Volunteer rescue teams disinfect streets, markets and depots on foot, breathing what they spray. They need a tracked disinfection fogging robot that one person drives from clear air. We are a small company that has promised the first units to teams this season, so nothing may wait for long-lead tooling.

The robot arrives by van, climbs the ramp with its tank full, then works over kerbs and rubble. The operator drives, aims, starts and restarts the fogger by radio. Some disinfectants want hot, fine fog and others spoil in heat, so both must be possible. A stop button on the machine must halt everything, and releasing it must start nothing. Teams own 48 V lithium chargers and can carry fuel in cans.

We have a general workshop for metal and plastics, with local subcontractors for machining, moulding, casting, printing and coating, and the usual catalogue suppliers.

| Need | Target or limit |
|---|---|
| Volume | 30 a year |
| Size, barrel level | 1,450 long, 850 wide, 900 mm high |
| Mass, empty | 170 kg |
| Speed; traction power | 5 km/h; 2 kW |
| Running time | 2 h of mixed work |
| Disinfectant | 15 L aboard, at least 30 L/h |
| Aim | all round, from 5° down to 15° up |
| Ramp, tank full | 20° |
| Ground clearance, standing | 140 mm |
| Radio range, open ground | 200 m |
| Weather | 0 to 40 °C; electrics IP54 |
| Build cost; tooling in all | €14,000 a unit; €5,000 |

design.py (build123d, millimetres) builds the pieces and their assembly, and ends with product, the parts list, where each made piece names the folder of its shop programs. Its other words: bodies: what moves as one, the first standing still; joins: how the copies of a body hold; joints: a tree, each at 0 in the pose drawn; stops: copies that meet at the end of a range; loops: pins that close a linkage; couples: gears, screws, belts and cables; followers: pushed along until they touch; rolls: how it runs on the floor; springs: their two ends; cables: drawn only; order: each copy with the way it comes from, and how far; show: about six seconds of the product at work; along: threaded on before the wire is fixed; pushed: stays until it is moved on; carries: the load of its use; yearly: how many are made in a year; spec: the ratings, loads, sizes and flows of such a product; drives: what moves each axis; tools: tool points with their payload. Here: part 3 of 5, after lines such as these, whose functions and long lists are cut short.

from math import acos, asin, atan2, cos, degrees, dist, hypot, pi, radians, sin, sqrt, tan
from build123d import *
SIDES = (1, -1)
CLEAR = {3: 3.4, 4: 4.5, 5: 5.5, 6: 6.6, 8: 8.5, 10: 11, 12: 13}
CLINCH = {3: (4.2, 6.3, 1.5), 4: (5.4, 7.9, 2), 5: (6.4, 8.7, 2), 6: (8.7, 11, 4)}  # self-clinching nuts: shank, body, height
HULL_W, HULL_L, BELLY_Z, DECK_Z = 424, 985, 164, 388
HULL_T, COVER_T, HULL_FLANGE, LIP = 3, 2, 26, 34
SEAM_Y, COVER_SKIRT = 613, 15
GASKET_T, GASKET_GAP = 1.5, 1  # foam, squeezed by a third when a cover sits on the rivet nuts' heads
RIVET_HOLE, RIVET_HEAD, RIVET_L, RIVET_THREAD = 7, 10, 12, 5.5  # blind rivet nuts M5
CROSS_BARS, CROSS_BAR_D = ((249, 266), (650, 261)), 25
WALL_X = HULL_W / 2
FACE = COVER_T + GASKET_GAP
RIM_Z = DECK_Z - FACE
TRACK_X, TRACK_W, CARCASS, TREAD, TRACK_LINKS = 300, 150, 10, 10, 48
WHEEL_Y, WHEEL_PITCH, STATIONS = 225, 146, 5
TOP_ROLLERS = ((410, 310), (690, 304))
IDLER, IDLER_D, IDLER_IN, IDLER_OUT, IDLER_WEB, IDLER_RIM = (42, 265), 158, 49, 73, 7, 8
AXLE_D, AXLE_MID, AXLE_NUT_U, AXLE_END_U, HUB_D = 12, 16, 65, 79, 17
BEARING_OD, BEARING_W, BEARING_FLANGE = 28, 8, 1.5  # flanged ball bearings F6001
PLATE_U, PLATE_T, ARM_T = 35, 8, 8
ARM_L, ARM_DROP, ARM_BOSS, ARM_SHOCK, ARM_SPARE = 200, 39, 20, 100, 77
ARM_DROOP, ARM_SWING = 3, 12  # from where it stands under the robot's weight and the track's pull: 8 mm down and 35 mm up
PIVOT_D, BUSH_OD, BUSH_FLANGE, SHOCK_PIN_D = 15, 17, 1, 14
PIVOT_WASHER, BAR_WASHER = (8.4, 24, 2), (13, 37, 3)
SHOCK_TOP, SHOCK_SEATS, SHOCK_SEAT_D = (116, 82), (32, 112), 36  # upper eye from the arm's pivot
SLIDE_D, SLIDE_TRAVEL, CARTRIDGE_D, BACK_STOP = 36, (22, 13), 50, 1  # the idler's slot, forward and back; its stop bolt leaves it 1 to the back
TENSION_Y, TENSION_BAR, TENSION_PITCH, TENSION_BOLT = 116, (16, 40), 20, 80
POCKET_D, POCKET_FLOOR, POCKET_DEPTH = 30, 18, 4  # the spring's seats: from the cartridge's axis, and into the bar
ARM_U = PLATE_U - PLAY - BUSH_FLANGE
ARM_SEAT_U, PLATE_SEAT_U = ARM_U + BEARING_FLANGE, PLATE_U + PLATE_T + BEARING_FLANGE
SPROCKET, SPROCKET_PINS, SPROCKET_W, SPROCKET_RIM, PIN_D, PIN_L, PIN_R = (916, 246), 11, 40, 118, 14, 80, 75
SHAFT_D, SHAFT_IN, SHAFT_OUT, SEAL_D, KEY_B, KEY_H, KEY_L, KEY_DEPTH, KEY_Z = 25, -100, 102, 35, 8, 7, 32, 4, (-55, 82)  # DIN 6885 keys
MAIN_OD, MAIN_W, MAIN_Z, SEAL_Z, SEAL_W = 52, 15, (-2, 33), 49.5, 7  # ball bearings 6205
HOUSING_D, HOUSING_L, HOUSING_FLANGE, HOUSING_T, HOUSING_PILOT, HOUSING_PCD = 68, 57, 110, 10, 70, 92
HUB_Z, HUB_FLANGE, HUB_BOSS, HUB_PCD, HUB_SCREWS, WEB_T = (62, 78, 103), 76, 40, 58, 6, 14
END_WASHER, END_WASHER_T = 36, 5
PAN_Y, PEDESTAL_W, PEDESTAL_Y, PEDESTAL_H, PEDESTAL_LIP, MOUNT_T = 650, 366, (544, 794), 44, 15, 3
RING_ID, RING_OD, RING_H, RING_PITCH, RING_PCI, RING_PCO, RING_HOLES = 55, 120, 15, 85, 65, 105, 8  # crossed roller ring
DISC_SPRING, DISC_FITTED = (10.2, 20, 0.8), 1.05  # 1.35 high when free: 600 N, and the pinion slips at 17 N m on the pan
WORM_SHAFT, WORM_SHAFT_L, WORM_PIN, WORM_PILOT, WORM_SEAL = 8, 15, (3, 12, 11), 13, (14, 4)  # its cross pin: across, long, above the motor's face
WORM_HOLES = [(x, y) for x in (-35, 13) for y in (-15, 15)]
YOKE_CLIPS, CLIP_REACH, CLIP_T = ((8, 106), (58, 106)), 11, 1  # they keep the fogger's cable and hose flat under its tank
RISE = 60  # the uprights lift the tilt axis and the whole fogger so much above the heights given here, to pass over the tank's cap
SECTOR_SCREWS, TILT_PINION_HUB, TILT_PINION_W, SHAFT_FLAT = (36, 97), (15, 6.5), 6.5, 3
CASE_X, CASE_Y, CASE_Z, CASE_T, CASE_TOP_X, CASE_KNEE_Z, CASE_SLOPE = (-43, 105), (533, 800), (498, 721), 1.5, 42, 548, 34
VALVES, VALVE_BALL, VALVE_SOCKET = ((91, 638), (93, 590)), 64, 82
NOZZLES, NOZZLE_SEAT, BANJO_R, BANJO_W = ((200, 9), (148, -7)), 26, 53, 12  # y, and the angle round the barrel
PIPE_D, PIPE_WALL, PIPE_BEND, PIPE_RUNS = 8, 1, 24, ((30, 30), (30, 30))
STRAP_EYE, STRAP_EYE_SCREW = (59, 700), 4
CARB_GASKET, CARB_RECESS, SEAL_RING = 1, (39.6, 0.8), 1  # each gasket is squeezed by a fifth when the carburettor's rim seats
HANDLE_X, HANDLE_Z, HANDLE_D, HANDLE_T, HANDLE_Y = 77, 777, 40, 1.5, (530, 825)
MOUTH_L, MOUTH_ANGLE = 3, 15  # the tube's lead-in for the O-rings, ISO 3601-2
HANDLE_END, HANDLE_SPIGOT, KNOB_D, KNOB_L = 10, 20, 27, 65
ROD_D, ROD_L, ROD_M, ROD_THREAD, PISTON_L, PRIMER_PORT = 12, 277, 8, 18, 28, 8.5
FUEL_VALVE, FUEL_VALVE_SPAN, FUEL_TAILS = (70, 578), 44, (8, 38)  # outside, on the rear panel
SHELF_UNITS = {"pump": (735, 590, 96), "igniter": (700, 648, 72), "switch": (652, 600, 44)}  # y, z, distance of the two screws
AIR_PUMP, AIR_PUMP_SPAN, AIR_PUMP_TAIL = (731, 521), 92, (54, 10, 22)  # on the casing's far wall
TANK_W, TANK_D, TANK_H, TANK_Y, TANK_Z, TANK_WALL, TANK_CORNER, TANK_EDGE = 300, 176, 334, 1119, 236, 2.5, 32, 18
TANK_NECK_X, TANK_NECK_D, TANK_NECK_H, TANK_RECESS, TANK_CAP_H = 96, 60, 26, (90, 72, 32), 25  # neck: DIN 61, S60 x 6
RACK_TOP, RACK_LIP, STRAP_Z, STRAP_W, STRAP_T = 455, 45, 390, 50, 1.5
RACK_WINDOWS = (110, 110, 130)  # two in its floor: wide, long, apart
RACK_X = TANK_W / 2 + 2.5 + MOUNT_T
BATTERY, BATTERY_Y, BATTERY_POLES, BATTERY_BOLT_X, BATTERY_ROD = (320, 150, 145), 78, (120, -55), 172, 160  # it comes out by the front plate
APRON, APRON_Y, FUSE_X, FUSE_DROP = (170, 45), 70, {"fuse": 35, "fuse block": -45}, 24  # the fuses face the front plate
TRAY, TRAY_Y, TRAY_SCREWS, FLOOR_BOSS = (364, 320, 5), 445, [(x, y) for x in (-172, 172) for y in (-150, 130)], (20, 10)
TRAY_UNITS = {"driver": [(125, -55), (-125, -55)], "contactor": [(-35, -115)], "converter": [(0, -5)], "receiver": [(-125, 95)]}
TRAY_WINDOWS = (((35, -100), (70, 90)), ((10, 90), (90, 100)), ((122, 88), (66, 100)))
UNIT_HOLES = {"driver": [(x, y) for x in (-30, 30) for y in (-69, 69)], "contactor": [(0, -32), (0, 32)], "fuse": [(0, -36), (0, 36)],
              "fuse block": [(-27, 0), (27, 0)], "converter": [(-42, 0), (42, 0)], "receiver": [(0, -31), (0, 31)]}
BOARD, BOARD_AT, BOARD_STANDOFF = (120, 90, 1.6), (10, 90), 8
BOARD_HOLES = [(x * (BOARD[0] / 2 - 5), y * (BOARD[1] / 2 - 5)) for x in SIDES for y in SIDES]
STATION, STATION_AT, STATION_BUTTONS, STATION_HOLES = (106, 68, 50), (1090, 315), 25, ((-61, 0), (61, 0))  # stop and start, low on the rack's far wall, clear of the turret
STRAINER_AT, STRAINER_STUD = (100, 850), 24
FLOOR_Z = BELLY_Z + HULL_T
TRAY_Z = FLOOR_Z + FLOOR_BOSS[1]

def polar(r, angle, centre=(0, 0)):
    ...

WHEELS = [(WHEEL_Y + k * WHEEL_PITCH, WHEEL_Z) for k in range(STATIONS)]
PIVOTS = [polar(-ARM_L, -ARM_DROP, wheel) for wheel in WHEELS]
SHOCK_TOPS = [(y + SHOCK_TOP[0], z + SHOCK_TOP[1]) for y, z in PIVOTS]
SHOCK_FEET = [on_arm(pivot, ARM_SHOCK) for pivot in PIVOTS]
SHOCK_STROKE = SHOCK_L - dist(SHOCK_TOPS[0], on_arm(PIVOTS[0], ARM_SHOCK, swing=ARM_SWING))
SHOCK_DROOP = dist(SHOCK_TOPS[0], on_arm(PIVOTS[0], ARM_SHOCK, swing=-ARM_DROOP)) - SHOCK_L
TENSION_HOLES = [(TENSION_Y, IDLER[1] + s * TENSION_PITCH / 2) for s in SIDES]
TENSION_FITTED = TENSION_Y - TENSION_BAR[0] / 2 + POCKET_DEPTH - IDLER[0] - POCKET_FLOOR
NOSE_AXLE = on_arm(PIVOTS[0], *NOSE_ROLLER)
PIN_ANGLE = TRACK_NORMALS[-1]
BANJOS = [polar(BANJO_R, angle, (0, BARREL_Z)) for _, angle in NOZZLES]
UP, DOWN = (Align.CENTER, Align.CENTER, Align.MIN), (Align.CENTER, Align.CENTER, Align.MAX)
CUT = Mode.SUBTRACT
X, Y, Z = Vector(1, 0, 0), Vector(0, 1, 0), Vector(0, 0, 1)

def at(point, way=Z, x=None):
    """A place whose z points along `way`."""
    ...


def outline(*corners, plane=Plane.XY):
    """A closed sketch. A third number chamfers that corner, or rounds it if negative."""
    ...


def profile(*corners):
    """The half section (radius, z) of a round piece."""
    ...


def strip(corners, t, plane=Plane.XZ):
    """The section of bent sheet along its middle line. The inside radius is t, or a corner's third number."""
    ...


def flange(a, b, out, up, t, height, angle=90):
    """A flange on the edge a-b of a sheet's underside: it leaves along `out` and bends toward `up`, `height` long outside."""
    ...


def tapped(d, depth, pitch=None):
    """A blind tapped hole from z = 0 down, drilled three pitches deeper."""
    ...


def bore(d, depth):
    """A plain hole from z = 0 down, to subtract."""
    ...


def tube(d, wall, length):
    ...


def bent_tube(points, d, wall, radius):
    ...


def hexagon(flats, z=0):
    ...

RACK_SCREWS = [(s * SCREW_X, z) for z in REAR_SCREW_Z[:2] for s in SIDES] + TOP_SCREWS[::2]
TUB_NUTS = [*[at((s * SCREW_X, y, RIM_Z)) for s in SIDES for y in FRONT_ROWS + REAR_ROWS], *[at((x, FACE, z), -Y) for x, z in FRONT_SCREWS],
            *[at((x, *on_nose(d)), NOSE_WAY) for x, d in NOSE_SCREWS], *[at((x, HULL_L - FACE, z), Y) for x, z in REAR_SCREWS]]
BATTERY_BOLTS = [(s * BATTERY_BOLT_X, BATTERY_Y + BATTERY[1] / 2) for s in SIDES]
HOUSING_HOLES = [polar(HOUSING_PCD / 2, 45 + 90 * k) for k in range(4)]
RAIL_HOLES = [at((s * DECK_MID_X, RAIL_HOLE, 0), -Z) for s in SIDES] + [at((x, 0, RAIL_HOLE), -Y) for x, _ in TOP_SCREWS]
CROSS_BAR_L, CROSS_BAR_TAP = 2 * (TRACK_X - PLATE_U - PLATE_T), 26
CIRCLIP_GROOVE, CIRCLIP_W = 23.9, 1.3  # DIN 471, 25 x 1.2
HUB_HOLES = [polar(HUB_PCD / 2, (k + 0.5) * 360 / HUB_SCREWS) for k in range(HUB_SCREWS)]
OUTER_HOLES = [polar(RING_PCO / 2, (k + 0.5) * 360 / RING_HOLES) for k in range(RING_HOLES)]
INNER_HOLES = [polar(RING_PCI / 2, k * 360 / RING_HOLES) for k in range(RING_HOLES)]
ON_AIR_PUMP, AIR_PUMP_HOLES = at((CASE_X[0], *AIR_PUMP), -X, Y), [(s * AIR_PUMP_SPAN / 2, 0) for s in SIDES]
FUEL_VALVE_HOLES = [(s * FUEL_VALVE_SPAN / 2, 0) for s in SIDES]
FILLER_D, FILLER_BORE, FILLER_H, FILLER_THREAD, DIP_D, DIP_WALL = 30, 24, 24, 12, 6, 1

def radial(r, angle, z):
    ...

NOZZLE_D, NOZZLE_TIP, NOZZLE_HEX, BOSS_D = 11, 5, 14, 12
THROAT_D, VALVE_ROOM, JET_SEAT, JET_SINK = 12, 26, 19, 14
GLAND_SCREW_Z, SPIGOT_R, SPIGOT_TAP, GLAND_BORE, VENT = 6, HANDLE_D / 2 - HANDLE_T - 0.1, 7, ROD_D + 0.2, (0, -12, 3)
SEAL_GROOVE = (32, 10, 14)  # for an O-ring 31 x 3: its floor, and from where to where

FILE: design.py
def make_primer_tube():
    length, r, inside = HANDLE_Y[1] - HANDLE_Y[0], HANDLE_D / 2, HANDLE_D / 2 - HANDLE_T
    mouth = inside + MOUTH_L * tan(radians(MOUTH_ANGLE))
    with BuildPart() as pipe:
        revolve(profile((mouth, 0), (r, 0), (r, length), (mouth, length), (inside, length - MOUTH_L), (inside, MOUTH_L)), Axis.Z)
        with Locations(*[radial(HANDLE_D / 2, 180, z) for z in (GLAND_SCREW_Z, length - GLAND_SCREW_Z)]):
            add(bore(CLEAR[3], 3), mode=CUT)
    return pipe.part


def seal_groove(r):
    d, a, b = SEAL_GROOVE
    return [(r, -b), (d / 2, -b), (d / 2, -a), (r, -a)]


def primer_end(groove, holes):
    r = SPIGOT_R
    with BuildPart() as end:
        revolve(profile((0, -HANDLE_SPIGOT), (r, -HANDLE_SPIGOT, 1), *groove, (r, 0), (HANDLE_D / 2, 0), (HANDLE_D / 2, HANDLE_END, -3), (0, HANDLE_END)), Axis.Z)
        with Locations(radial(r, 180, -GLAND_SCREW_Z)):
            add(tapped(3, SPIGOT_TAP), mode=CUT)
        for x, y, d in holes:
            with Locations((x, y, HANDLE_END)):
                add(bore(d, HANDLE_END + HANDLE_SPIGOT), mode=CUT)
    return end.part


def make_primer_gland():
    return primer_end([], [(0, 0, GLAND_BORE), VENT])


def make_primer_cap():
    """Two ports M10 x 1, for the inlet and the outlet valve"""
    return primer_end(seal_groove(SPIGOT_R), [(0, s * PRIMER_PORT, 10) for s in SIDES])


def make_primer_rod():
    r = ROD_M / 2
    half = [(0, 0), (r, 0, 0.8), (r, ROD_THREAD - 2), (r - 0.9, ROD_THREAD - 2), (r - 0.9, ROD_THREAD), (ROD_D / 2, ROD_THREAD, 0.5)]
    with BuildPart() as rod:
        revolve(profile(*half, *[(c[0], ROD_L - c[1], *c[2:]) for c in half[::-1]]), Axis.Z)
    return rod.part


def make_primer_piston():
    r = HANDLE_D / 2 - HANDLE_T - 0.3
    with BuildPart() as piston:
        revolve(profile((0, -PISTON_L), (r, -PISTON_L, 1), *seal_groove(r), (r, 0, 1), (0, 0)), Axis.Z)
        add(tapped(ROD_M, ROD_THREAD + 1), mode=CUT)
    return piston.part


def make_primer_knob():
    with BuildPart() as knob:
        revolve(profile((0, 0), (KNOB_D / 2, 0, 1), (KNOB_D / 2, KNOB_L, -2), (0, KNOB_L)), Axis.Z)
        with Locations(at((0, 0, 0), -Z)):
            add(tapped(ROD_M, ROD_THREAD + 2), mode=CUT)
    return knob.part


NIPPLE_L, NIPPLE_THREAD, NIPPLE_TAIL, NIPPLE_HEX, NIPPLE_BORE = VALVE_BALL - 16, 8, (-24, -19, -10), 6, 4


def make_bulkhead_nipple():
    """M10 x 1 in the panel and, with thread sealant, in the valve; a tail for 6 mm hose behind"""
    tail, barb, stud = NIPPLE_TAIL
    with BuildPart() as nipple:
        revolve(profile((0, tail), (2.9, tail), (3.5, barb), (3, barb), (3, stud), (5, stud, 0.6), (5, -2), (4.25, -2), (4.25, 0), (5, 0), (5, NIPPLE_L), (4.25, NIPPLE_L),
                        (4.25, NIPPLE_L + 2), (5, NIPPLE_L + 2), (5, NIPPLE_L + NIPPLE_THREAD, 0.6), (0, NIPPLE_L + NIPPLE_THREAD)), Axis.Z)
        extrude(hexagon(NOZZLE_HEX), NIPPLE_HEX)
        Cylinder(NIPPLE_BORE / 2, 200, mode=CUT)
    return nipple.part


PIPE_SOCKET, BANJO_BRANCH = 8, 30


def pipe_points(k):
    (x, z), (u, w), (first, last) = BANJOS[k], VALVES[k], PIPE_RUNS[k]
    start, end = NOZZLES[k][0] + BANJO_BRANCH - PIPE_SOCKET, CASE_Y[0] - VALVE_SOCKET
    return [Vector(x, start, z), Vector(x, start + first, z), Vector(u, end - last, w), Vector(u, end, w)]


def make_fog_pipe():
    return bent_tube(pipe_points(0), PIPE_D, PIPE_WALL, PIPE_BEND)


def make_mist_pipe():
    return bent_tube(pipe_points(1), PIPE_D, PIPE_WALL, PIPE_BEND)


# ---------------------------------------------------------------- liquid tank and its rack

LANCE_AT, LANCE_HOLE = (0, TANK_RECESS[1] / 2 - TANK_D / 2 + 8), 16
TANK_THREAD = (5, 6)  # where the moulded thread starts, and its pitch


def tank_form(inset):
    """The outside of the tank, or its room."""
    w, d, depth = TANK_RECESS
    with BuildPart() as form:
        with BuildSketch(Plane.XY.offset(inset)):
            RectangleRounded(TANK_W - 2 * inset, TANK_D - 2 * inset, TANK_CORNER - inset)
        extrude(amount=TANK_H - 2 * inset)
        fillet(form.edges().filter_by(Plane.XY), TANK_EDGE - inset)
        with BuildPart(mode=CUT) as recess:
            with BuildSketch(Plane.XY.offset(TANK_H)):
                with Locations((0, -TANK_D / 2)):
                    RectangleRounded(w + 2 * inset, 2 * (d + inset), 16 + inset)
            extrude(amount=depth + inset, both=True)
            fillet(recess.edges().group_by(Axis.Z)[0], 10 + inset)
        fillet(form.edges(Select.NEW), 7 - inset)
        r, root = TANK_NECK_D / 2 - inset, TANK_NECK_D / 2 + 4
        with Locations((TANK_NECK_X, 0, TANK_H)):
            add(Solid.revolve(profile((0, -10), (root, -10), (root, -inset), (r, -inset, -3 - inset), (r, TANK_NECK_H), (0, TANK_NECK_H)).face(), 360, Axis.Z))
    return form.part


def make_liquid_tank():
    with BuildPart() as tank:
        add(tank_form(0))
        add(tank_form(TANK_WALL), mode=CUT)
        with Locations((*LANCE_AT, TANK_H - TANK_RECESS[2])):
            add(bore(LANCE_HOLE, 10), mode=CUT)
    return tank.part


STRAP_Y = TANK_Y - TANK_D / 2
STATION_SEAT = at((-RACK_X, *STATION_AT), -X, Y)


def make_tank_rack():
    t, zone = MOUNT_T, 2 * MOUNT_T
    mid, floor, front, rear, low = RACK_X - t / 2, TANK_Z - t, HULL_L + zone, TANK_Y + TANK_D / 2 + 0.5 - t, TANK_Z + t + 1
    with BuildPart() as rack:
        extrude(strip([(-mid, low), (-mid, floor + t / 2), (mid, floor + t / 2), (mid, low)], t, Plane.XZ.offset(-front)), rear - front, dir=Y)
        add(flange((zone + 2 - RACK_X, rear, floor), (RACK_X - zone - 2, rear, floor), Y, Z, t, RACK_LIP))
        for s in SIDES:
            with BuildSketch(Plane.YZ.offset(s * (RACK_X - t))):
                add(outline((front, low), (rear, low), (rear, floor + RACK_LIP, -8), (STRAP_Y + 40, STRAP_Z + STRAP_W / 2 + 5, -8), (front + 25, RACK_TOP, -8), (front, RACK_TOP)))
                with Locations((STRAP_Y - 2, STRAP_Z)):
                    Rectangle(4, STRAP_W + 3, mode=CUT)
            extrude(amount=t, dir=s * X)
            add(flange((s * (RACK_X - t), front, low + 3), (s * (RACK_X - t), front, RACK_TOP), -Y, s * X, t, WALL_X - RACK_X + t))
        with Locations(*[at((x, HULL_L, z), -Y) for x, z in RACK_SCREWS]):
            add(bore(6, t), mode=CUT)
        with Locations(*[STATION_SEAT * Pos(*p) for p in STATION_HOLES]):
            add(bore(4, t), mode=CUT)
        with BuildSketch(Plane.XY.offset(floor)):
            with Locations((0, TANK_Y)), GridLocations(RACK_WINDOWS[2], 0, 2, 1):
                RectangleRounded(*RACK_WINDOWS[:2], 15)
        extrude(amount=t, mode=CUT)
    return rack.part


# ---------------------------------------------------------------- mounts of the electrics

TRAY_HOLES = [(x + a, y + b) for name, places in TRAY_UNITS.items() for x, y in places for a, b in UNIT_HOLES[name]]
STANDOFFS = [(BOARD_AT[0] + x, BOARD_AT[1] + y) for x, y in BOARD_HOLES]


def make_electrics_tray():
    with BuildPart() as tray:
        with BuildSketch():
            RectangleRounded(*TRAY[:2], 6)
            for places, d in ((TRAY_SCREWS, CLEAR[5]), (TRAY_HOLES, 4), (STANDOFFS, 3)):
                with Locations(*places):
                    Circle(d / 2, mode=CUT)
            for place, size in TRAY_WINDOWS:
                with Locations(place):
                    RectangleRounded(*size, 10, mode=CUT)
        extrude(amount=TRAY[2])
    return tray.part


BATTERY_MID, BATTERY_TOP = BATTERY_Y + BATTERY[1] / 2, FLOOR_Z + BATTERY[2]
FUSE_SEATS = {name: at((FUSE_X[name], APRON_Y - BATTERY_MID, -FUSE_DROP), -Y, way) for name, way in (("fuse", Z), ("fuse block", X))}
FUSE_SCREWS = [seat * Pos(*p) for name, seat in FUSE_SEATS.items() for p in UNIT_HOLES[name]]


def make_battery_bar():
    """It holds the battery down, and carries the fuses on an apron in front of it."""
    t, x, tongue, front = MOUNT_T, BATTERY_BOLT_X + 9, APRON[0] / 2, APRON_Y - BATTERY_MID + 2 * MOUNT_T
    with BuildPart() as bar:
        extrude(outline((x, 14), (-x, 14), (-x, -14, -4), (-tongue, -14, -8), (-tongue, front), (tongue, front), (tongue, -14, -8), (x, -14, -4)), t, dir=Z)
        add(flange((-x, 14, 0), (x, 14, 0), Y, Z, t, 22))
        add(flange((-tongue, front, t), (tongue, front, t), -Y, -Z, t, APRON[1]))
        with Locations(*[(s * BATTERY_BOLT_X, 0, t) for s in SIDES]):
            add(bore(CLEAR[5], t), mode=CUT)
        with Locations(*FUSE_SCREWS):
            add(bore(4, t), mode=CUT)
    return bar.part


def make_control_board():
    with BuildPart() as board:
        with BuildSketch():
            Rectangle(*BOARD[:2])
            with Locations(*BOARD_HOLES):
                Circle(1.6, mode=CUT)
        extrude(amount=BOARD[2])
    return board.part


# ---------------------------------------------------------------- standard parts

BUTTON_HEADS = {3: (5.7, 1.65, 2), 4: (7.6, 2.2, 2.5), 5: (9.5, 2.75, 3), 6: (10.5, 3.3, 4), 8: (14, 4.4, 5)}  # ISO 7380: across, high, key
CAP_HEADS = {4: (7, 3), 5: (8.5, 4), 6: (10, 5), 8: (13, 6)}  # ISO 4762: across, key
HEX_HEADS = {10: (16, 6.4), 12: (18, 7.5)}  # ISO 4017: flats, high


def shank(d, length):
    return [(d / 2, 0), (d / 2, -length, 0.1 * d), (0, -length)]


def make_button_screw(d, length):
    head, h, key = BUTTON_HEADS[d]
    with BuildPart() as screw:
        with BuildSketch(Plane.XZ):
            with BuildLine():
                Polyline((0.7 * key, h), (0, h), (0, -length), (0.4 * d, -length), (d / 2, 0.1 * d - length), (d / 2, 0), (head / 2, 0), (head / 2, 0.15 * h))
                RadiusArc((head / 2, 0.15 * h), (0.7 * key, h), -0.65 * head)
            make_face()
        revolve(axis=Axis.Z)
        extrude(hexagon(key, h), -0.65 * h, mode=CUT)
    return screw.part


def make_cap_screw(d, length):
    head, key = CAP_HEADS[d]
    with BuildPart() as screw:
        revolve(profile((0, d), (head / 2, d, 0.1 * d), (head / 2, 0), *shank(d, length)), Axis.Z)
        extrude(hexagon(key, d), -0.55 * d, mode=CUT)
    return screw.part


def make_countersunk_screw(d, length):
    """Its top lies on z = 0."""
    with BuildPart() as screw:
        revolve(profile((0, 0), (1.12 * d, 0), (d / 2, -0.62 * d), *shank(d, length)[1:]), Axis.Z)
        extrude(hexagon(0.6 * d), -0.4 * d, mode=CUT)
    return screw.part


def make_hex_bolt(d, length):
    with BuildPart() as bolt:
        extrude(hexagon(HEX_HEADS[d][0]), HEX_HEADS[d][1])
        revolve(profile((0, 0), *shank(d, length)), Axis.Z)
    return bolt.part


def make_set_screw(d, length):
    with BuildPart() as screw:
        revolve(profile((0, 0), *shank(d, length)), Axis.Z)
        extrude(hexagon(d / 2), -0.58 * d, mode=CUT)
    return screw.part


def make_tapping_screw():
    with BuildPart() as screw:
        revolve(profile((0, 2.4), (2.75, 2.4, -1), (2.75, 0), (1.45, 0), (1.45, -4.2), (0.3, -6.5), (0, -6.5)), Axis.Z)
        with Locations((0, 0, 2.4)), PolarLocations(0, 2, 0, 180):
            Box(3, 0.6, 1.4, align=DOWN, mode=CUT)
    return screw.part


def make_threaded_rod(d, length):
    with BuildPart() as rod:
        revolve(profile((0, 0), *shank(d, length)), Axis.Z)
    return rod.part


def make_nut(d, flats, height, collar=0):
    with BuildPart() as nut:
        extrude(hexagon(flats), height)
        if collar:
            Cylinder(0.47 * flats, height + collar, align=UP)
        Cylinder(d / 2, height + collar, align=UP, mode=CUT)
    return nut.part


def make_clinch_nut(d):
    neck, body, h = CLINCH[d]
    with BuildPart() as nut:
        revolve(profile((d / 2, -0.9), (neck / 2, -0.9), (neck / 2, 0), (body / 2, 0), (body / 2, h), (d / 2, h)), Axis.Z)
    return nut.part


def make_clinch_stud():
    """M4 x 12. Its head sinks flush into the sheet and seals the hole; it is left out"""
    with BuildPart() as stud:
        revolve(profile((0, 0), (2, 0), (2, 12, 0.4), (0, 12)), Axis.Z)
    return stud.part

def make_rivet_nut():
    """The collar that it throws behind the sheet is left out"""
    r, head, neck = RIVET_HOLE / 2, RIVET_HEAD / 2, RIVET_THREAD - RIVET_L
    with BuildPart() as nut:
        revolve(profile((2.5, -RIVET_L), (r, -RIVET_L, 0.4), (r, 0), (head, 0), (head, GASKET_GAP), (2.8, GASKET_GAP), (2.8, neck), (2.5, neck)), Axis.Z)
    return nut.part


def make_inlet_valve():
    """In a plug DIN 908, M10 x 1"""
    with BuildPart() as plug:
        revolve(profile((1.5, -8), (5, -8, 0.7), (5, -1.5), (4.2, -1.5), (4.2, 0), (7, 0), (7, 3, 0.5), (1.5, 3)), Axis.Z)
        extrude(hexagon(5, 3), -5, mode=CUT)
    return plug.part


def make_disc_spring():
    hole, d, t = DISC_SPRING
    with BuildPart() as spring:
        revolve(profile((d / 2, 0), (d / 2, t), (hole / 2, DISC_FITTED), (hole / 2, DISC_FITTED - t)), Axis.Z)
    return spring.part


def make_cable_clip(d):
    """A P-clip; its screw stands at the origin."""
    with BuildPart() as clip:
        with BuildSketch(Plane.XZ):
            with Locations((CLIP_REACH, d / 2 + CLIP_T / 2)):
                Circle(d / 2 + CLIP_T / 2)
            add(outline((-5, 0), (CLIP_REACH, 0), (CLIP_REACH, CLIP_T), (-5, CLIP_T)))
            with Locations((CLIP_REACH, d / 2 + CLIP_T / 2)):
                Circle(d / 2, mode=CUT)
        extrude(amount=5, both=True)
        Hole(CLEAR[4] / 2, 2 * CLIP_T)
    return clip.part


def make_ring(hole, d, height):
    """A washer, a spacer, or a ring of a ball bearing"""
    return tube(d, (d - hole) / 2, height)


def make_flanged_ring():
    """The outer ring of a bearing F6001"""
    with BuildPart() as ring:
        revolve(profile((8.8, 0), (BEARING_OD / 2, 0, 0.3), (BEARING_OD / 2, BEARING_W - BEARING_FLANGE), (15.25, BEARING_W - BEARING_FLANGE), (15.25, BEARING_W), (8.8, BEARING_W)), Axis.Z)
    return ring.part


def make_pivot_bush():
    with BuildPart() as bush:
        revolve(profile((PIVOT_D / 2, -ARM_T), (BUSH_OD / 2, -ARM_T, 0.3), (BUSH_OD / 2, 0), (11.5, 0), (11.5, BUSH_FLANGE), (PIVOT_D / 2, BUSH_FLANGE, 0.5)), Axis.Z)
    return bush.part


def make_dowel(d, length):
    with BuildPart() as pin:
        revolve(profile((0, 0), (d / 2, 0, 0.1 * d), (d / 2, length, 0.1 * d), (0, length)), Axis.Z)
    return pin.part


def make_key():
    with BuildPart() as key:
        with BuildSketch():
            SlotOverall(KEY_L, KEY_B)
        extrude(amount=KEY_H)
    return key.part


def make_circlip():
    with BuildPart() as clip:
        with BuildSketch():
            with Locations((0, 0.6)):
                Circle(CIRCLIP_GROOVE / 2 + 2.4)
            with Locations((0, -12)):
                RectangleRounded(12.2, 7.6, 1.5)
            Circle(CIRCLIP_GROOVE / 2, mode=CUT)
            Rectangle(4.2, 20, align=(Align.CENTER, Align.MAX), mode=CUT)
            with Locations((-4.1, -13.7), (4.1, -13.7)):
                Circle(1, mode=CUT)
        extrude(amount=1.2)
    return clip.part


def make_shaft_seal():
    """Its air side lies on z = 0."""
    r, big = SEAL_D / 2, MAIN_OD / 2
    with BuildPart() as seal:
        revolve(profile((r, 0.3), (r + 1.5, 0), (big, 0, 0.6), (big, SEAL_W, 0.6), (big - 2.3, SEAL_W), (big - 2.3, 2), (r + 2.5, 2), (r + 2.5, 6.6), (r + 1.6, 6.6), (r, 5), (r + 1.4, 2), (r, 0.8)), Axis.Z)
    return seal.part


def make_motor_seal():
    """Its lip faces the weather, on +z."""
    r, big, h = WORM_SHAFT / 2, WORM_SEAL[0] / 2, WORM_SEAL[1]
    with BuildPart() as seal:
        revolve(profile((r + 0.8, 0), (big, 0, 0.3), (big, h), (big - 1, h), (big - 1, 1), (r + 1.3, 1), (r + 1.3, h - 0.3), (r + 0.6, h - 0.3), (r, h - 1.2)), Axis.Z)
    return seal.part


def make_o_ring():
    with BuildPart() as ring:
        Torus(17, 1.5)
    return ring.part


def make_grommet(hole):
    r, t = hole / 2, CASE_T
    with BuildPart() as grommet:
        revolve(profile((r - 2, 2), (r + 2, 2, -0.8), (r + 2, 0), (r, 0), (r, -t), (r + 2, -t), (r + 2, -t - 2, -0.8), (r - 2, -t - 2)), Axis.Z)
    return grommet.part


def make_gland():
    with BuildPart() as gland:
        extrude(hexagon(19), 3.5)
        revolve(profile((0, -8), (8, -8), (8, 0), (7.6, 0), (7.6, 5.5), (10.6, 5.5), (10.6, 19), (7.6, 25), (0, 25)), Axis.Z)
        Cylinder(4.5, 60, mode=CUT)
    return gland.part


def make_standoff():
    with BuildPart() as standoff:
        extrude(hexagon(5.5), BOARD_STANDOFF)
        Cylinder(1.5, 6, align=DOWN)
        with Locations((0, 0, BOARD_STANDOFF)):
            Hole(1.5, 6)
    return standoff.part


# ---------------------------------------------------------------- bought units of the pan drive and the hull

RING_SINK, ROLLER_V = 5.4, 4.2


def make_slewing_outer():
    p, mid = RING_PITCH / 2 + 0.25, RING_H / 2
    with BuildPart() as ring:
        revolve(profile((p, 0), (RING_OD / 2, 0, 0.75), (RING_OD / 2, RING_H, 0.75), (p, RING_H), (p, mid + ROLLER_V), (p + ROLLER_V, mid), (p, mid - ROLLER_V)), Axis.Z)
        with Locations((0, 0, RING_H)), Locations(*OUTER_HOLES):
            CounterBoreHole(CLEAR[5] / 2, 4.75, RING_SINK)
    return ring.part


def make_slewing_inner():
    p, mid = RING_PITCH / 2 - 0.25, RING_H / 2
    with BuildPart() as ring:
        revolve(profile((RING_ID / 2, 0, 0.75), (p, 0), (p, mid - ROLLER_V), (p + 0.25, mid - ROLLER_V), (p + 0.25 + ROLLER_V, mid), (p + 0.25, mid + ROLLER_V), (p, mid + ROLLER_V), (p, RING_H),
                        (RING_ID / 2, RING_H, 0.75)), Axis.Z)
        with Locations(*INNER_HOLES):
            Hole(2.5)
    return ring.part


def make_worm_motor():
    with BuildPart() as motor:
        with BuildSketch():
            with Locations((-11, 0)):
                RectangleRounded(58, 40, 3)
        extrude(amount=-33)
        with Locations(at((-40, 0, -16.5), -X)):
            Cylinder(15.75, 52, align=UP)
            Cylinder(13, 64, align=UP)  # encoder
        Cylinder(WORM_PILOT / 2, 1, align=UP)
        Cylinder(WORM_SHAFT / 2 + 0.05, 66, mode=CUT)
        with Locations(*WORM_HOLES):
            add(bore(4, 6), mode=CUT)
    return motor.part


def make_pan_motor_shaft():
    with BuildPart() as shaft:
        revolve(profile((0, -33), (WORM_SHAFT / 2, -33), (WORM_SHAFT / 2, WORM_SHAFT_L, 0.4), (0, WORM_SHAFT_L)), Axis.Z)
        with Locations(at((0, 0, WORM_PIN[2]), X)):
            Cylinder(WORM_PIN[0] / 2, 2 * WORM_SHAFT, mode=CUT)
    return shaft.part


def make_tilt_motor_shaft():
    with BuildPart() as shaft:
        revolve(profile((0, -33), (WORM_SHAFT / 2, -33), (WORM_SHAFT / 2, WORM_SHAFT_L, 0.4), (0, WORM_SHAFT_L)), Axis.Z)
        with Locations((SHAFT_FLAT, 0, WORM_SHAFT_L)):
            Box(WORM_SHAFT, WORM_SHAFT, 12, align=(Align.MIN, Align.CENTER, Align.MAX), mode=CUT)
    return shaft.part


def make_sensor():
    with BuildPart() as sensor:
        revolve(profile((0, 0), (4, 0, 0.4), (4, -35), (2.5, -35), (2.5, -42), (0, -42)), Axis.Z)
    return sensor.part


def make_battery():
    with BuildPart() as battery:
        Box(*BATTERY, align=UP)
        fillet(battery.edges().filter_by(Axis.Z), 8)
        with Locations(*[(s * BATTERY_POLES[0], BATTERY_POLES[1], BATTERY[2]) for s in SIDES]):
            Cylinder(9, 12, align=UP)
    return battery.part


UNIT_FOOT = 3


def footed(size, holes, screw):
    """The case of a unit, on a foot with holes for its screws."""
    with BuildPart() as unit:
        with BuildSketch():
            RectangleRounded(*[max(size[k], *[2 * abs(h[k]) + 2.6 * screw for h in holes]) for k in (0, 1)], 3)
            with Locations(*holes):
                Circle(CLEAR[screw] / 2, mode=CUT)
        extrude(amount=UNIT_FOOT)
        with BuildSketch():
            RectangleRounded(*size[:2], 3)
        extrude(amount=size[2])
    return unit.part


def make_motor_driver():
    with BuildPart() as driver:
        add(footed((80, 124, 40), UNIT_HOLES["driver"], 4))
        with Locations((0, 0, 40)):
            with GridLocations(9, 0, 8, 1):
                Box(5, 124, 6, align=DOWN, mode=CUT)  # fins
            with Locations((0, 52, 0), (0, -52, 0)):
                Box(72, 16, 16)  # terminals
    return driver.part


def make_contactor():
    with BuildPart() as contactor:
        add(footed((42, 50, 48), UNIT_HOLES["contactor"], 4))
        with Locations((0, 13, 48), (0, -13, 48)):
            Cylinder(5, 10, align=UP)
    return contactor.part


def make_fuse_holder():
    with BuildPart() as holder:
        add(footed((28, 58, 24), UNIT_HOLES["fuse"], 4))
        with Locations((0, 19, 24), (0, -19, 24)):
            Cylinder(5, 10, align=UP)
    return holder.part


def make_fuse_block():
    return footed((40, 24, 26), UNIT_HOLES["fuse block"], 4)


def make_converter():
    return footed((70, 58, 24), UNIT_HOLES["converter"], 4)


def make_receiver():
    return footed((36, 48, 16), UNIT_HOLES["receiver"], 4)


def make_aerial():
    with BuildPart() as aerial:
        revolve(profile((0, -12), (4, -12, 0.5), (4, 0), (7, 0), (7, 14), (4.5, 20), (3.5, 85, -2), (0, 85)), Axis.Z)
    return aerial.part


COLLAR_H = 11


def make_station():
    """A box with the collars of two 22 mm buttons, and a gland underneath"""
    with BuildPart() as box:
        add(footed(STATION, STATION_HOLES, 4))
        with Locations(*[(s * STATION_BUTTONS, 0, STATION[2]) for s in SIDES]):
            Cylinder(14.75, COLLAR_H, align=UP)
            with Locations((0, 0, COLLAR_H)):
                Hole(9.15, COLLAR_H - 3)
        with Locations(at((-STATION_BUTTONS, STATION[1] / 2, STATION[2] / 2), Y)):
            Cylinder(9, 18, align=UP)
    return box.part


def make_start_button():
    with BuildPart() as cap:
        revolve(profile((0, 6), (9, 6), (9, COLLAR_H, -1), (0, COLLAR_H)), Axis.Z)
    return cap.part


SWITCH_POLES = (12, -47)


def make_main_switch():
    """Its neck comes up through a 22 mm hole; two studs M8 underneath"""
    with BuildPart() as body:
        revolve(profile((0, -35), (22, -35, -2), (22, -COVER_T), (11, -COVER_T), (11, COLLAR_H, 0.8), (9.15, COLLAR_H), (9.15, 3), (0, 3)), Axis.Z)
        with Locations(*[(s * SWITCH_POLES[0], 0, SWITCH_POLES[1]) for s in SIDES]):
            Cylinder(4, 13, align=UP)
    return body.part


def make_stop_head():
    with BuildPart() as head:
        revolve(profile((0, 8), (9, 8), (9, 20), (20, 20, -1.5), (20, 39, -9), (0, 39)), Axis.Z)
    return head.part


def make_switch_knob():
    with BuildPart() as knob:
        revolve(profile((0, 3), (9, 3), (9, 16, -1), (0, 16)), Axis.Z)
        with Locations((0, 0, 14)):
            Box(6, 20, 20, align=UP)
    return knob.part


def make_charging_socket():
    with BuildPart() as socket:
        revolve(profile((0, -18), (6, -18), (6, -12), (8, -12), (8, 0), (11, 0), (11, 3), (9.5, 3), (9.5, 14, -2), (0, 14)), Axis.Z)
    return socket.part


def make_breather():
    with BuildPart() as breather:
        revolve(profile((0, -10), (6, -10, 0.6), (6, 0), (8, 0), (8, 8, -2), (0, 8)), Axis.Z)
        extrude(hexagon(17), 4)
    return breather.part


STRAINER_Z = 15


def make_strainer():
    with BuildPart() as strainer:
        with Locations(at((0, 0, STRAINER_Z), Y)):
            Cylinder(STRAINER_Z - 1, 46)
            Cylinder(3.5, 38, align=DOWN)
            Cylinder(5.5, 38, align=UP)
        with Locations((11, 0, 0)):
            Box(40, 16, UNIT_FOOT, align=UP)
        with Locations((STRAINER_STUD, 0, UNIT_FOOT)):
            Hole(CLEAR[4] / 2, UNIT_FOOT)
    return strainer.part


# ---------------------------------------------------------------- bought units of the fogger and the tank


def shelf_holes(name):
    return [(s * SHELF_UNITS[name][2] / 2, 0) for s in SIDES]


PUMP_PORT = (-16, 30)


def make_pump():
    with BuildPart() as pump:
        add(footed((80, 24, 8), shelf_holes("pump"), 3))
        with Locations((-27, 0, 0)):
            Box(26, 42, 36, align=UP)
        with Locations(at((-14, 0, 18), X)):
            Cylinder(15, 54, align=UP)
        with Locations(at((-27, *PUMP_PORT), X)):
            Cylinder(3.5, 54)
    return pump.part


def make_air_pump():
    """It blows the starting air while the igniter sparks, so the engine starts by radio or by the green button"""
    with BuildPart() as pump:
        add(footed((74, 24, 8), AIR_PUMP_HOLES, 3))
        with Locations(at((37, 0, 17), -X)):
            Cylinder(14, 74, align=UP)
            Cylinder(16, 26, align=UP)
        with Locations(at(AIR_PUMP_TAIL, -X)):
            Cylinder(3.5, 20, align=UP)
    return pump.part


def make_igniter():
    return footed((58, 30, 24), shelf_holes("igniter"), 3)


def make_pressure_switch():
    with BuildPart() as switch:
        add(footed((28, 22, 28), shelf_holes("switch"), 3))
        with Locations(at((0, 0, 18), -Y)):
            Cylinder(3.5, 23, align=UP)
    return switch.part


def make_fuel_valve():
    with BuildPart() as valve:
        add(footed((28, 22, 26), FUEL_VALVE_HOLES, 3))
        with Locations(*[(s * FUEL_TAILS[0], 0) for s in SIDES]):
            Cylinder(2.5, FUEL_TAILS[1], align=UP)
    return valve.part


SOCKET_END, PLUG_RING, PLUG_L = 11.5, 4.5, 40  # from the back of the panel


def make_fogger_socket():
    """GX16. Its flange lies on the back of the panel, at z = 0; its pins are left out"""
    with BuildPart() as socket:
        revolve(profile((0, -12), (4.5, -12), (4.5, -7.5), (8, -7.5), (8, -2.5), (9.5, -2.5), (9.5, 0), (8, 0), (8, SOCKET_END, 0.4), (6.6, SOCKET_END), (6.6, 1), (0, 1)), Axis.Z)
    return socket.part


def make_fogger_plug():
    """With its screwed ring"""
    with BuildPart() as plug:
        revolve(profile((0, 1), (6.45, 1), (6.45, SOCKET_END), (8, SOCKET_END), (8, PLUG_RING), (9.5, PLUG_RING), (9.5, 15, 0.6), (8.5, 15), (8.5, 29), (5.5, 32), (5.5, PLUG_L), (0, PLUG_L)), Axis.Z)
    return plug.part


def make_fuel_cap():
    """It sits on the neck at z = 0, and lets the tank breathe"""
    with BuildPart() as cap:
        revolve(profile((0.5, 0), (FILLER_D / 2, 0), (FILLER_D / 2, 1 - FILLER_THREAD), (18, 1 - FILLER_THREAD), (18, 6, -2), (0.5, 6)), Axis.Z)
    return cap.part


def make_spark_plug():
    with BuildPart() as plug:
        revolve(profile((0, -11), (1, -11), (1, -8.6), (5, -8.6), (5, 0), (7, 0), (7, 12), (5, 12), (5, 28), (3, 28), (3, 35), (0, 35)), Axis.Z)
        extrude(hexagon(16, 5), 7)
    return plug.part


PLUG_CAP = (42, 36)


def make_plug_cap():
    with BuildPart() as cap:
        revolve(profile((4.8, 14), (9, 14), (9, 51, -1.5), (0, 51), (0, 35), (2.9, 35), (2.9, 28), (4.8, 28)), Axis.Z)
        with Locations(at((0, 0, PLUG_CAP[0]), X)):
            Cylinder(6.5, PLUG_CAP[1], align=UP)
    return cap.part


JET_TAIL, AIR_TAIL = 14, 20


def make_jet(tip=1, hole=2, tail=5, length=JET_TAIL):
    """A jet or an air nozzle, M6; its tip stands `tip` from the throat's axis"""
    with BuildPart() as jet:
        revolve(profile((0, tip - JET_SEAT), (2, tip - JET_SEAT), (2, -10), (3, -10), (3, 0), (tail / 2, 0), (tail / 2, length), (0, length)), Axis.Z)
        extrude(hexagon(8), 5)
        Cylinder(hole / 2, 60, mode=CUT)
    return jet.part


def make_check_valve():
    with BuildPart() as fitting:
        revolve(profile((0, -8), (5, -8, 0.6), (5, 0), (3, 0), (3, 9), (3.5, 9), (2.9, 17), (3.5, 17), (2.9, 25), (0, 25)), Axis.Z)
        extrude(hexagon(14), 5)
        Cylinder(2, 60, mode=CUT)
    return fitting.part


def make_banjo():
    with BuildPart() as banjo:
        Cylinder(8, BANJO_W, align=UP)
        branch = Plane.YZ.shift_origin((0, 0, BANJO_W / 2))
        with Locations(branch):
            Cylinder(5, BANJO_BRANCH, align=UP)
        with BuildSketch(branch.offset(BANJO_BRANCH)):
            RegularPolygon(7, 6, major_radius=False)
        extrude(amount=-12)
        with Locations(branch.offset(BANJO_BRANCH)):
            add(bore(PIPE_D, PIPE_SOCKET), mode=CUT)
            add(bore(4, BANJO_BRANCH), mode=CUT)
        revolve(profile((0, 0), (4, 0), (4, 3), (5.5, 3), (5.5, BANJO_W - 3), (4, BANJO_W - 3), (4, BANJO_W), (0, BANJO_W)), Axis.Z, mode=CUT)
    return banjo.part


BANJO_BOLT = BANJO_W + 2 * SEAL_RING + 8


def make_banjo_bolt():
    with BuildPart() as bolt:
        extrude(hexagon(12), 5)
        revolve(profile((0, 0), *shank(8, BANJO_BOLT)), Axis.Z)
        with Locations((0, 0, -3)):
            add(bore(4, BANJO_BOLT - 3), mode=CUT)
        with Locations(at((0, 0, -SEAL_RING - BANJO_W / 2), X)):
            Cylinder(1.5, 10, mode=CUT)
    return bolt.part


def make_ball_valve():
    """The liquid runs along z, the stem points to +x."""
    rear, front = NIPPLE_L - VALVE_BALL, VALVE_SOCKET - VALVE_BALL + PIPE_SOCKET
    with BuildPart() as valve:
        revolve(profile((0, -9), (8.5, -9, 2), (8.5, 9, 2), (5.5, 9), (5.5, front), (0, front)), Axis.Z)
        extrude(hexagon(14, rear), 8)
        extrude(hexagon(14, front), -11)
        with Locations(at((0, 0, 0), X)):
            Cylinder(5, 12, align=UP)
            Cylinder(2.6, 12, align=UP, mode=CUT)
        Sphere(4.6, mode=CUT)
        Cylinder(2.5, 80, mode=CUT)
        with Locations((0, 0, front)):
            add(bore(PIPE_D, PIPE_SOCKET), mode=CUT)
        with Locations(at((0, 0, rear), -Z)):
            add(bore(10, NIPPLE_THREAD + 1), mode=CUT)
    return valve.part


def make_valve_lever():
    with BuildPart() as lever:
        Sphere(4.5)
        with Locations(at((0, 0, 0), X)):
            Cylinder(2.5, 14, align=UP)
            with Locations((0, 0, 12.3)):
                Cylinder(5, 3, align=UP)
        Cylinder(2.5, 10, mode=CUT)
        extrude(strip([(13.8, 0), (13.8, -8), (18, -16), (18, -40)], 3), 4.5, both=True)
    return lever.part


def make_rocker_body():
    with BuildPart() as body:
        revolve(profile((0, -14), (9.85, -14), (9.85, -12), (10.5, -CASE_T - 0.6), (9.85, -CASE_T), (9.85, 0), (11.5, 0), (11.5, 2, -1), (0, 2)), Axis.Z)
        Sphere(8.5, mode=CUT)
        with Locations((0, 3.5, -14), (0, -3.5, -14)):
            Box(4.8, 0.8, 8, align=DOWN)
    return body.part


def make_rocker():
    with BuildPart() as rocker:
        Sphere(8.3)
        extrude(outline((-9, 1.8), (0, 1.8), (9, 5), (9, 9), (-9, 9), plane=Plane.YZ), 9, both=True, mode=CUT)
    return rocker.part


def make_button_body(bezel, height):
    with BuildPart() as body:
        revolve(profile((0, -20), (4.5, -20), (4.5, -12), (6, -12), (6, 0), (bezel / 2, 0), (bezel / 2, height, 0.6), (4.6, height), (4.6, -3), (0, -3)), Axis.Z)
    return body.part


def make_button_cap(d, height):
    with BuildPart() as cap:
        revolve(profile((0, -1), (4.5, -1), (4.5, height - 6), (d / 2, height - 6), (d / 2, height, -2), (0, height)), Axis.Z)
    return cap.part


def make_jack():
    with BuildPart() as jack:
        revolve(profile((0, -13), (3.25, -13), (3.25, -8), (4, -8), (4, 0), (5, 0), (5, 2), (2.8, 2), (2.8, -7), (0, -7)), Axis.Z)
    return jack.part


def make_jack_cap():
    with BuildPart() as cap:
        with BuildSketch():
            Circle(7.5)
            SlotArc(Edge.make_line((0, 0), (-15, -3)), 5)
        extrude(amount=2)
        Cylinder(7.5, 5, align=UP)
        Cylinder(4.8, 2, align=UP, mode=CUT)
    return cap.part


def make_strap_ring():
    """Its clip is screwed on at the origin."""
    top = CASE_Z[1] - STRAP_EYE[1]
    with BuildPart() as eye:
        extrude(outline((-9, top - 5), (9, top - 5), (9, -8, -7), (-9, -8, -7)), 1.5, dir=Z)
        with Locations(at((0, top - 5, 3.5), X)):
            Cylinder(3.5, 18)
        with BuildLine() as loop:
            FilletPolyline((-19, top - 5, 3.5), (19, top - 5, 3.5), (0, top + 14, 3.5), radius=4, close=True)
        with BuildSketch(Plane(loop.wire() @ 0, z_dir=loop.wire() % 0)):
            Circle(1.5)
        sweep(path=loop.wire())
        Hole(CLEAR[STRAP_EYE_SCREW] / 2)
    return eye.part


def make_tank_cap():
    """It sits on the neck at z = 0."""
    with BuildPart() as cap:
        with BuildSketch(Plane.XY.offset(3)) as grip:
            Circle(TANK_NECK_D / 2 + 4.5)
            with PolarLocations(TANK_NECK_D / 2 + 16, 10):
                Circle(13.5, mode=CUT)
        extrude(amount=-TANK_CAP_H)
        chamfer(cap.edges().group_by(Axis.Z)[-1], 1)
        with Locations((0, 0, 3 - TANK_CAP_H)):
            Cylinder(TANK_NECK_D / 2 + 5, 4, align=UP)
        add(bore(TANK_NECK_D, TANK_CAP_H), mode=CUT)
    return cap.part


LANCE_L, LANCE_Z = TANK_H - TANK_RECESS[2] - 8, 15


def make_suction_lance():
    with BuildPart() as lance:
        revolve(profile((0, -LANCE_L), (7, -LANCE_L), (7, 30 - LANCE_L), (4, 30 - LANCE_L), (4, -9), (LANCE_HOLE / 2 + 0.3, -9, 1), (LANCE_HOLE / 2 + 0.3, 0), (14, 0), (14, 6, 1), (8, 6),
                        (8, 24, -3), (0, 24)), Axis.Z)
        with Locations(at((0, 0, LANCE_Z), -Y)):
            Cylinder(5, 30, align=UP)
    return lance.part


def make_tank_strap():
    x, y, r = RACK_X, TANK_D / 2, TANK_CORNER + RACK_X - TANK_W / 2
    with BuildPart() as strap:
        for grow, mode in ((STRAP_T, Mode.ADD), (0, CUT)):
            extrude(outline((-x - grow, -y - grow), (x + grow, -y - grow), (x + grow, y + grow, -r - grow), (-x - grow, y + grow, -r - grow)), STRAP_W / 2, both=True, mode=mode)
        with Locations((-60, y + 6, 0)):
            Box(60, 10, STRAP_W + 8)  # cam buckle
    return strap.part


# ---------------------------------------------------------------- where each piece goes, in the order of assembly

PLACES, BODIES, JOINS, JOINTS, STOPS, LOOPS, SPRINGS, COUPLES = {}, {"hull": []}, [], [], [], [], [], []
HERE = Location()


def xyz(vector):
    return [round(v, 4) for v in Vector(vector)]


FOGGER = ("tilt", "tilt pinion", "rocker", "green button", "red button", "fog valve", "mist valve", "primer")


def lift(body):
    """How much higher a body stands than its heights are given."""
    return Z * (RISE if body in FOGGER else 0)


def place(name, *where, body="hull"):
    """Lists copies of a piece, and gives their names."""
    first = len(PLACES.setdefault(name, [])) + 1
    PLACES[name] += [Pos(lift(body)) * spot for spot in where]
    names = [f"{name}-{first + k}" for k in range(len(where))]
    BODIES.setdefault(body, []).extend(names)
    return names


def put(names, *path):
    """One step. The path leads from their place outward."""
    return [{"put": names, **({"path": [xyz(move) for move in path]} if len(path) > 1 else {"from": xyz(path[0].normalized()), "travel": round(path[0].length, 1)} if path else {})}]


def fit(name, where, travel, body="hull", then=(), held=None):
    """Steps for copies that come in along their own z, each one joined to what `held` names."""
    ways = {}
    for spot, copy in zip(where, place(name, *where, body=body)):
        ways.setdefault(tuple(xyz(spot.z_axis.direction * travel)), []).append(copy)
        if held:
            JOINS.append([copy, *held])
    return [step for way, names in ways.items() for step in put(names, Vector(way), *then)]


def last(name, back=0):
    return f"{name}-{len(PLACES[name]) - back}"


def join(kind, first, *others):
    JOINS.extend([last(first), last(other), kind] for other in others)


def group(name, steps, *path):
    return [{"group": name, "steps": steps}] + put(["@" + name], *path)


def joint(name, kind, on, point, axis, **more):
    JOINTS.append({"name": name, "type": kind, "on": on, "moves": name, "at": xyz(Vector(point) + lift(name)), "axis": xyz(axis), **more})


def fit_hull():
    """MIG welded, then coated. The rivet nuts are upset in their holes, for which "crimp" stands"""
    welded = ("Hull tub-1", "weld")
    steps = put(place("Hull tub", HERE)) + fit("Floor boss", [Pos(*p, FLOOR_Z) for p in BATTERY_BOLTS + [(x, TRAY_Y + y) for x, y in TRAY_SCREWS]], 230, held=welded)
    steps += fit("Stop angle", [at((0, y, FLOOR_Z), Z, way) for y, way in ((BATTERY_Y - 0.5, -X), (BATTERY_Y + BATTERY[1] + 0.5, X))], 230, held=welded)
    steps += fit("Cross bar", [at((0, *p), X) for p in CROSS_BARS], CROSS_BAR_L, held=welded)
    nuts = fit("Rivet nut", TUB_NUTS, 20, held=("Hull tub-1", "crimp"))
    for y, way, count in ((FACE, -X, 5), (SEAM_Y, X, 2), (SEAM_Y, -X, 2), (HULL_L - FACE, X, 5)):
        rail = at((0, y, RIM_Z), -Z, way)
        steps += fit("Rail", [rail], -40, held=welded)
        nuts += fit("Rivet nut", [rail * hole for hole in RAIL_HOLES[:count]], 20, held=(last("Rail"), "crimp"))
    return steps + nuts


def on_shaft(s):
    return at((s * WALL_X, *SPROCKET), s * X, (0, *polar(1, PIN_ANGLE)))


def fit_drive(s, side):
    body, out = f"{side} drive", s * X
    wall, shaft = at((s * WALL_X, *SPROCKET), out, -s * Z), on_shaft(s)
    inside, key = Pos(0, 0, -HULL_T), lambda z: shaft * at((SHAFT_D / 2 - KEY_DEPTH, 0, z), X, Z)
    bearing = lambda z: place("Main bearing outer ring", wall * Pos(0, 0, z)) + place("Main bearing inner ring", wall * Pos(0, 0, z), body=body)
    steps = put(place("Gear motor", wall * inside) + place("Gear motor output", shaft * inside, body=body), -out * 30, -Y * 20, Z * 220)
    # the outer bearing goes onto the shaft on the bench, and into the housing by a tube on its outer ring; the inner one follows under a tool that bears on both its rings
    spindle = put(place("Drive shaft", shaft, body=body)) + put(bearing(MAIN_Z[1]), -out * 160)
    unit = put(place("Bearing housing", wall)) + group(f"{side} shaft", spindle, out * 170) + put(bearing(MAIN_Z[0]), -out * 125)
    JOINS.extend([last(f"Main bearing {ring} ring", k), last(seat), "press"] for ring, seat in (("outer", "Bearing housing"), ("inner", "Drive shaft")) for k in (0, 1))
    unit += put(place("Circlip", shaft * Pos(0, 0, MAIN_Z[0] - 1.2), body=body), -out * 110)
    join("snap", "Circlip", "Drive shaft")
    unit += put(place("Shaft seal", wall * at((0, 0, SEAL_Z + SEAL_W), -Z)), out * 60)
    join("press", "Shaft seal", "Bearing housing")
    unit += fit("Key", [key(z) for z in KEY_Z], 20, body, held=(last("Drive shaft"), "press"))
    steps += group(f"{side} bearing housing", unit, out * 110)
    steps += fit("Cap screw M8x25, thread lock", [wall * Pos(*p, HOUSING_T) for p in HOUSING_HOLES], 100)
    joint(body, "hinge", "hull", (s * TRACK_X, *SPROCKET), X)
    return steps


def fit_track(s, side):
    """The endless track is laid round the sprocket, and both slide on together, with the stop bolt undone and the idler levered back."""
    body, shaft = f"{side} drive", on_shaft(s)
    wheel = put(place("Sprocket", shaft, body=body))
    wheel += fit("Sprocket hub", [shaft], -50, body)
    wheel += fit("Cap screw M8x25, thread lock", [shaft * Pos(*p, HUB_Z[1] + WEB_T) for p in HUB_HOLES], 45, body)
    wheel += [{"put": place("Track", Pos(s * TRACK_X, 0, 0)), "in_place": "wound"}]
    steps = group(f"{side} sprocket", wheel, s * X * 180)
    return steps + fit("End washer", [shaft * Pos(0, 0, HUB_Z[2])], 30, body) + fit("Hexagon bolt M10x25, thread lock", [shaft * Pos(0, 0, HUB_Z[2] + END_WASHER_T)], 50, body)


def fit_suspension(s, side):
    """Both sides are the same unit; it is built up from its plate on -x. The outer wheels follow the track, and shut its lugs in."""
    x0, sprocket, track = s * TRACK_X, f"Sprocket-{SIDES.index(s) + 1}", f"Track-{SIDES.index(s) + 1}"
    on = lambda point, u=0, w=1, turn=0: at((x0 + w * u, *point), w * X, (0, *polar(1, turn)))
    wheels = {-1: [], 1: []}

    def bearing(point, seat, w, host, carrier, body):
        spot = on(point, seat - BEARING_W, w)
        names = place("Wheel bearing outer ring", spot, body=carrier) + place("Wheel bearing inner ring", spot, body=body)
        JOINS.append([names[0], host, "press"])
        return put(names, w * X * 30)

    def hang(name, point, body, carrier, turn=0):
        for w in (-1, 1):
            if name == "Top roller":
                tyre = put(place(name, on(point, 0, w), body=body)) + fit("Roller tyre", [on(point, 0, w)], 30, body, held=(last(name), "glue"))
                wheels[w].extend(group(f"{body} {w}", tyre, w * X * 45))
            else:
                wheels[w].extend(fit(name, [on(point, 0, w, turn)], 50, body))
            wheels[w].extend(fit("Lock nut M10", [on(point, AXLE_NUT_U, w)], 20, body))
        joint(body, "hinge", carrier, (x0, *point), X)
        COUPLES.append({"follows": body, "drive": f"{side} drive", "between": [last("Roller tyre" if name == "Top roller" else name), sprocket], "belt": track})

    def pin_screws(w):
        """The idler passes close over the first pivot and the tension bar: their heads are low."""
        u = PLATE_U + PLATE_T
        return (fit("Button screw M8x16, thread lock", [on(p, u, w) for p in PIVOTS[:1] + TENSION_HOLES + SHOCK_TOPS], 25)
                + fit("Large washer M8", [on(p, u, w) for p in PIVOTS[1:]], 10) + fit("Pivot screw M8x20, thread lock", [on(p, u + PIVOT_WASHER[2], w) for p in PIVOTS[1:]], 30))

    rollers = [(p, f"{side} top roller {k + 1}") for k, p in enumerate(TOP_ROLLERS)]
    first, second = ("Inner plate", "Side plate")[::s]
    steps = put(place(first, on((0, 0), -PLATE_U - PLATE_T)))
    for point, body in rollers:
        steps += bearing(point, PLATE_SEAT_U, -1, last(first), "hull", body)
    steps += fit("Pivot pin", [on(p) for p in PIVOTS], 20) + fit("Upper shock pin", [on(p) for p in SHOCK_TOPS], 20)
    # the spring pushes the idler out as the arms rise; under the pull of the track in reverse it comes back against the bolt
    idler, slide, along = f"{side} idler", f"{side} tensioner", lambda y: at((x0, y, IDLER[1]), Y)
    floor = IDLER[0] + POCKET_FLOOR
    unit = put(place("Idler cartridge", on(IDLER), body=slide))
    unit += bearing(IDLER, PLATE_SEAT_U, -1, last("Idler cartridge"), slide, idler) + fit("Roller axle", [on(IDLER)], 130, idler)
    unit += bearing(IDLER, PLATE_SEAT_U, 1, last("Idler cartridge"), slide, idler) + fit("Tension spring", [along(floor)], 20)
    unit += put(place("Tension bar", on((TENSION_Y, IDLER[1]))), Y * 20)
    bolt = put(place("Stop bolt M10x80", along(floor + BACK_STOP + TENSION_BOLT))) + fit("Thin nut M10", [along(TENSION_Y + TENSION_BAR[0] / 2)], -80)
    steps += group(idler, unit + group(f"{side} stop bolt", bolt, Y * 70), X * 130) + pin_screws(-1)
    joint(slide, "slide", "hull", (x0, *IDLER), -Y, range=[-BACK_STOP, SLIDE_TRAVEL[0]])
    SPRINGS.append({"copy": last("Tension spring"), "from": [slide, xyz(along(floor).position)], "to": ["hull", xyz(along(floor + TENSION_FITTED).position)]})
    STOPS.extend({"joint": slide, "at": end, "between": [last("Idler cartridge"), last(stop)]} for end, stop in ((-BACK_STOP, "Stop bolt M10x80"), (SLIDE_TRAVEL[0], first)))
    for k, (pivot, top, foot, centre) in enumerate(zip(PIVOTS, SHOCK_TOPS, SHOCK_FEET, WHEELS)):
        arm, damper, rod = (f"{side} {part} {k + 1}" for part in ("arm", "damper", "damper rod"))
        axles = [(centre, f"{side} wheel {k + 1}", "Road wheel")] + [(NOSE_AXLE, f"{side} nose roller", "Nose roller")] * (k == 0)
        name = "Arm" if k else "Nose arm"
        cylinder, piston, spring = ("Damper", "Damper rod", "Shock spring") if k < STATIONS - 1 else ("Rear damper", "Rear damper rod", "Rear shock spring")

        def arm_plate(w):
            plate = put(place(name, on(pivot, w * (ARM_U - ARM_T / 2) - ARM_T / 2, 1, -ARM_DROP), body=arm))
            plate += fit("Pivot bush", [on(pivot, ARM_U, w)], 20, arm, held=(last(name), "press"))
            return plate + [step for point, body, _ in axles for step in bearing(point, ARM_SEAT_U, w, last(name), arm, body)]

        unit = arm_plate(-1) + fit("Lower shock pin", [on(foot)], 20, arm) + fit("Button screw M8x16, thread lock", [on(foot, ARM_U, -1)], 25, arm)
        for point, body, _ in axles:
            unit += fit("Wheel axle", [on(point)], 60, body)
        shock = at((x0, *top), Vector(0, *top) - Vector(0, *foot), X)
        unit += put(place(cylinder, shock, body=damper) + place(piston, shock, body=rod) + place(spring, shock * Pos(0, 0, -SHOCK_SEATS[1]), body=damper), X * 80)
        unit += group(f"{arm} plate", arm_plate(1), X * 60) + fit("Button screw M8x16, thread lock", [on(foot, ARM_U)], 25, arm)
        steps += group(arm, unit, X * 120)
        joint(arm, "hinge", "hull", (x0, *pivot), X, range=[-ARM_DROOP, ARM_SWING])
        joint(damper, "hinge", "hull", (x0, *top), X, range=[-8, 8])
        joint(rod, "slide", damper, (x0, *foot), shock.z_axis.direction, range=[round(-SHOCK_DROOP, 2), round(SHOCK_STROKE, 2)])
        LOOPS.append({"between": [rod, arm], "at": xyz((x0, *foot)), "axis": xyz(X)})
        SPRINGS.append({"copy": last(spring), **{end: [body, xyz((shock * Pos(0, 0, -z)).position)] for end, body, z in zip(("from", "to"), (damper, rod), SHOCK_SEATS)}})
        STOPS.extend({"joint": arm, "at": angle, "between": [last(piston), last(cylinder)]} for angle in (-ARM_DROOP, ARM_SWING))
        for point, body, wheel in axles:
            hang(wheel, point, body, arm, 25 * k)
    for point, body in rollers:
        steps += fit("Roller axle", [on(point)], 130, body)
    plate = put(place(second, on((0, 0), PLATE_U)))
    for point, body in rollers:
        plate += bearing(point, PLATE_SEAT_U, 1, last(second), "hull", body)
    steps += group(f"{side} plate", plate, X * 60) + pin_screws(1)
    hang("Idler", IDLER, idler, slide)
    for point, body in rollers:
        hang("Top roller", point, body, "hull")
    steps = group(f"{side} suspension", steps + wheels[-s], s * X * 100)
    steps += put(place("Plate spacer", *[on(p) for p in CROSS_BARS]), Z * 90)
    steps += fit("Large washer M12", [on(p, PLATE_U + PLATE_T, s) for p in CROSS_BARS], 40) + fit("Hexagon bolt M12x110, thread lock", [on(p, PLATE_U + PLATE_T + BAR_WASHER[2], s) for p in CROSS_BARS], 150)
    return steps + fit_track(s, side) + wheels[s]


ON_BATTERY = Pos(0, BATTERY_MID, BATTERY_TOP)


def on_tray(x, y, z=0):
    return Pos(x, TRAY_Y + y, TRAY_Z + TRAY[2] + z)
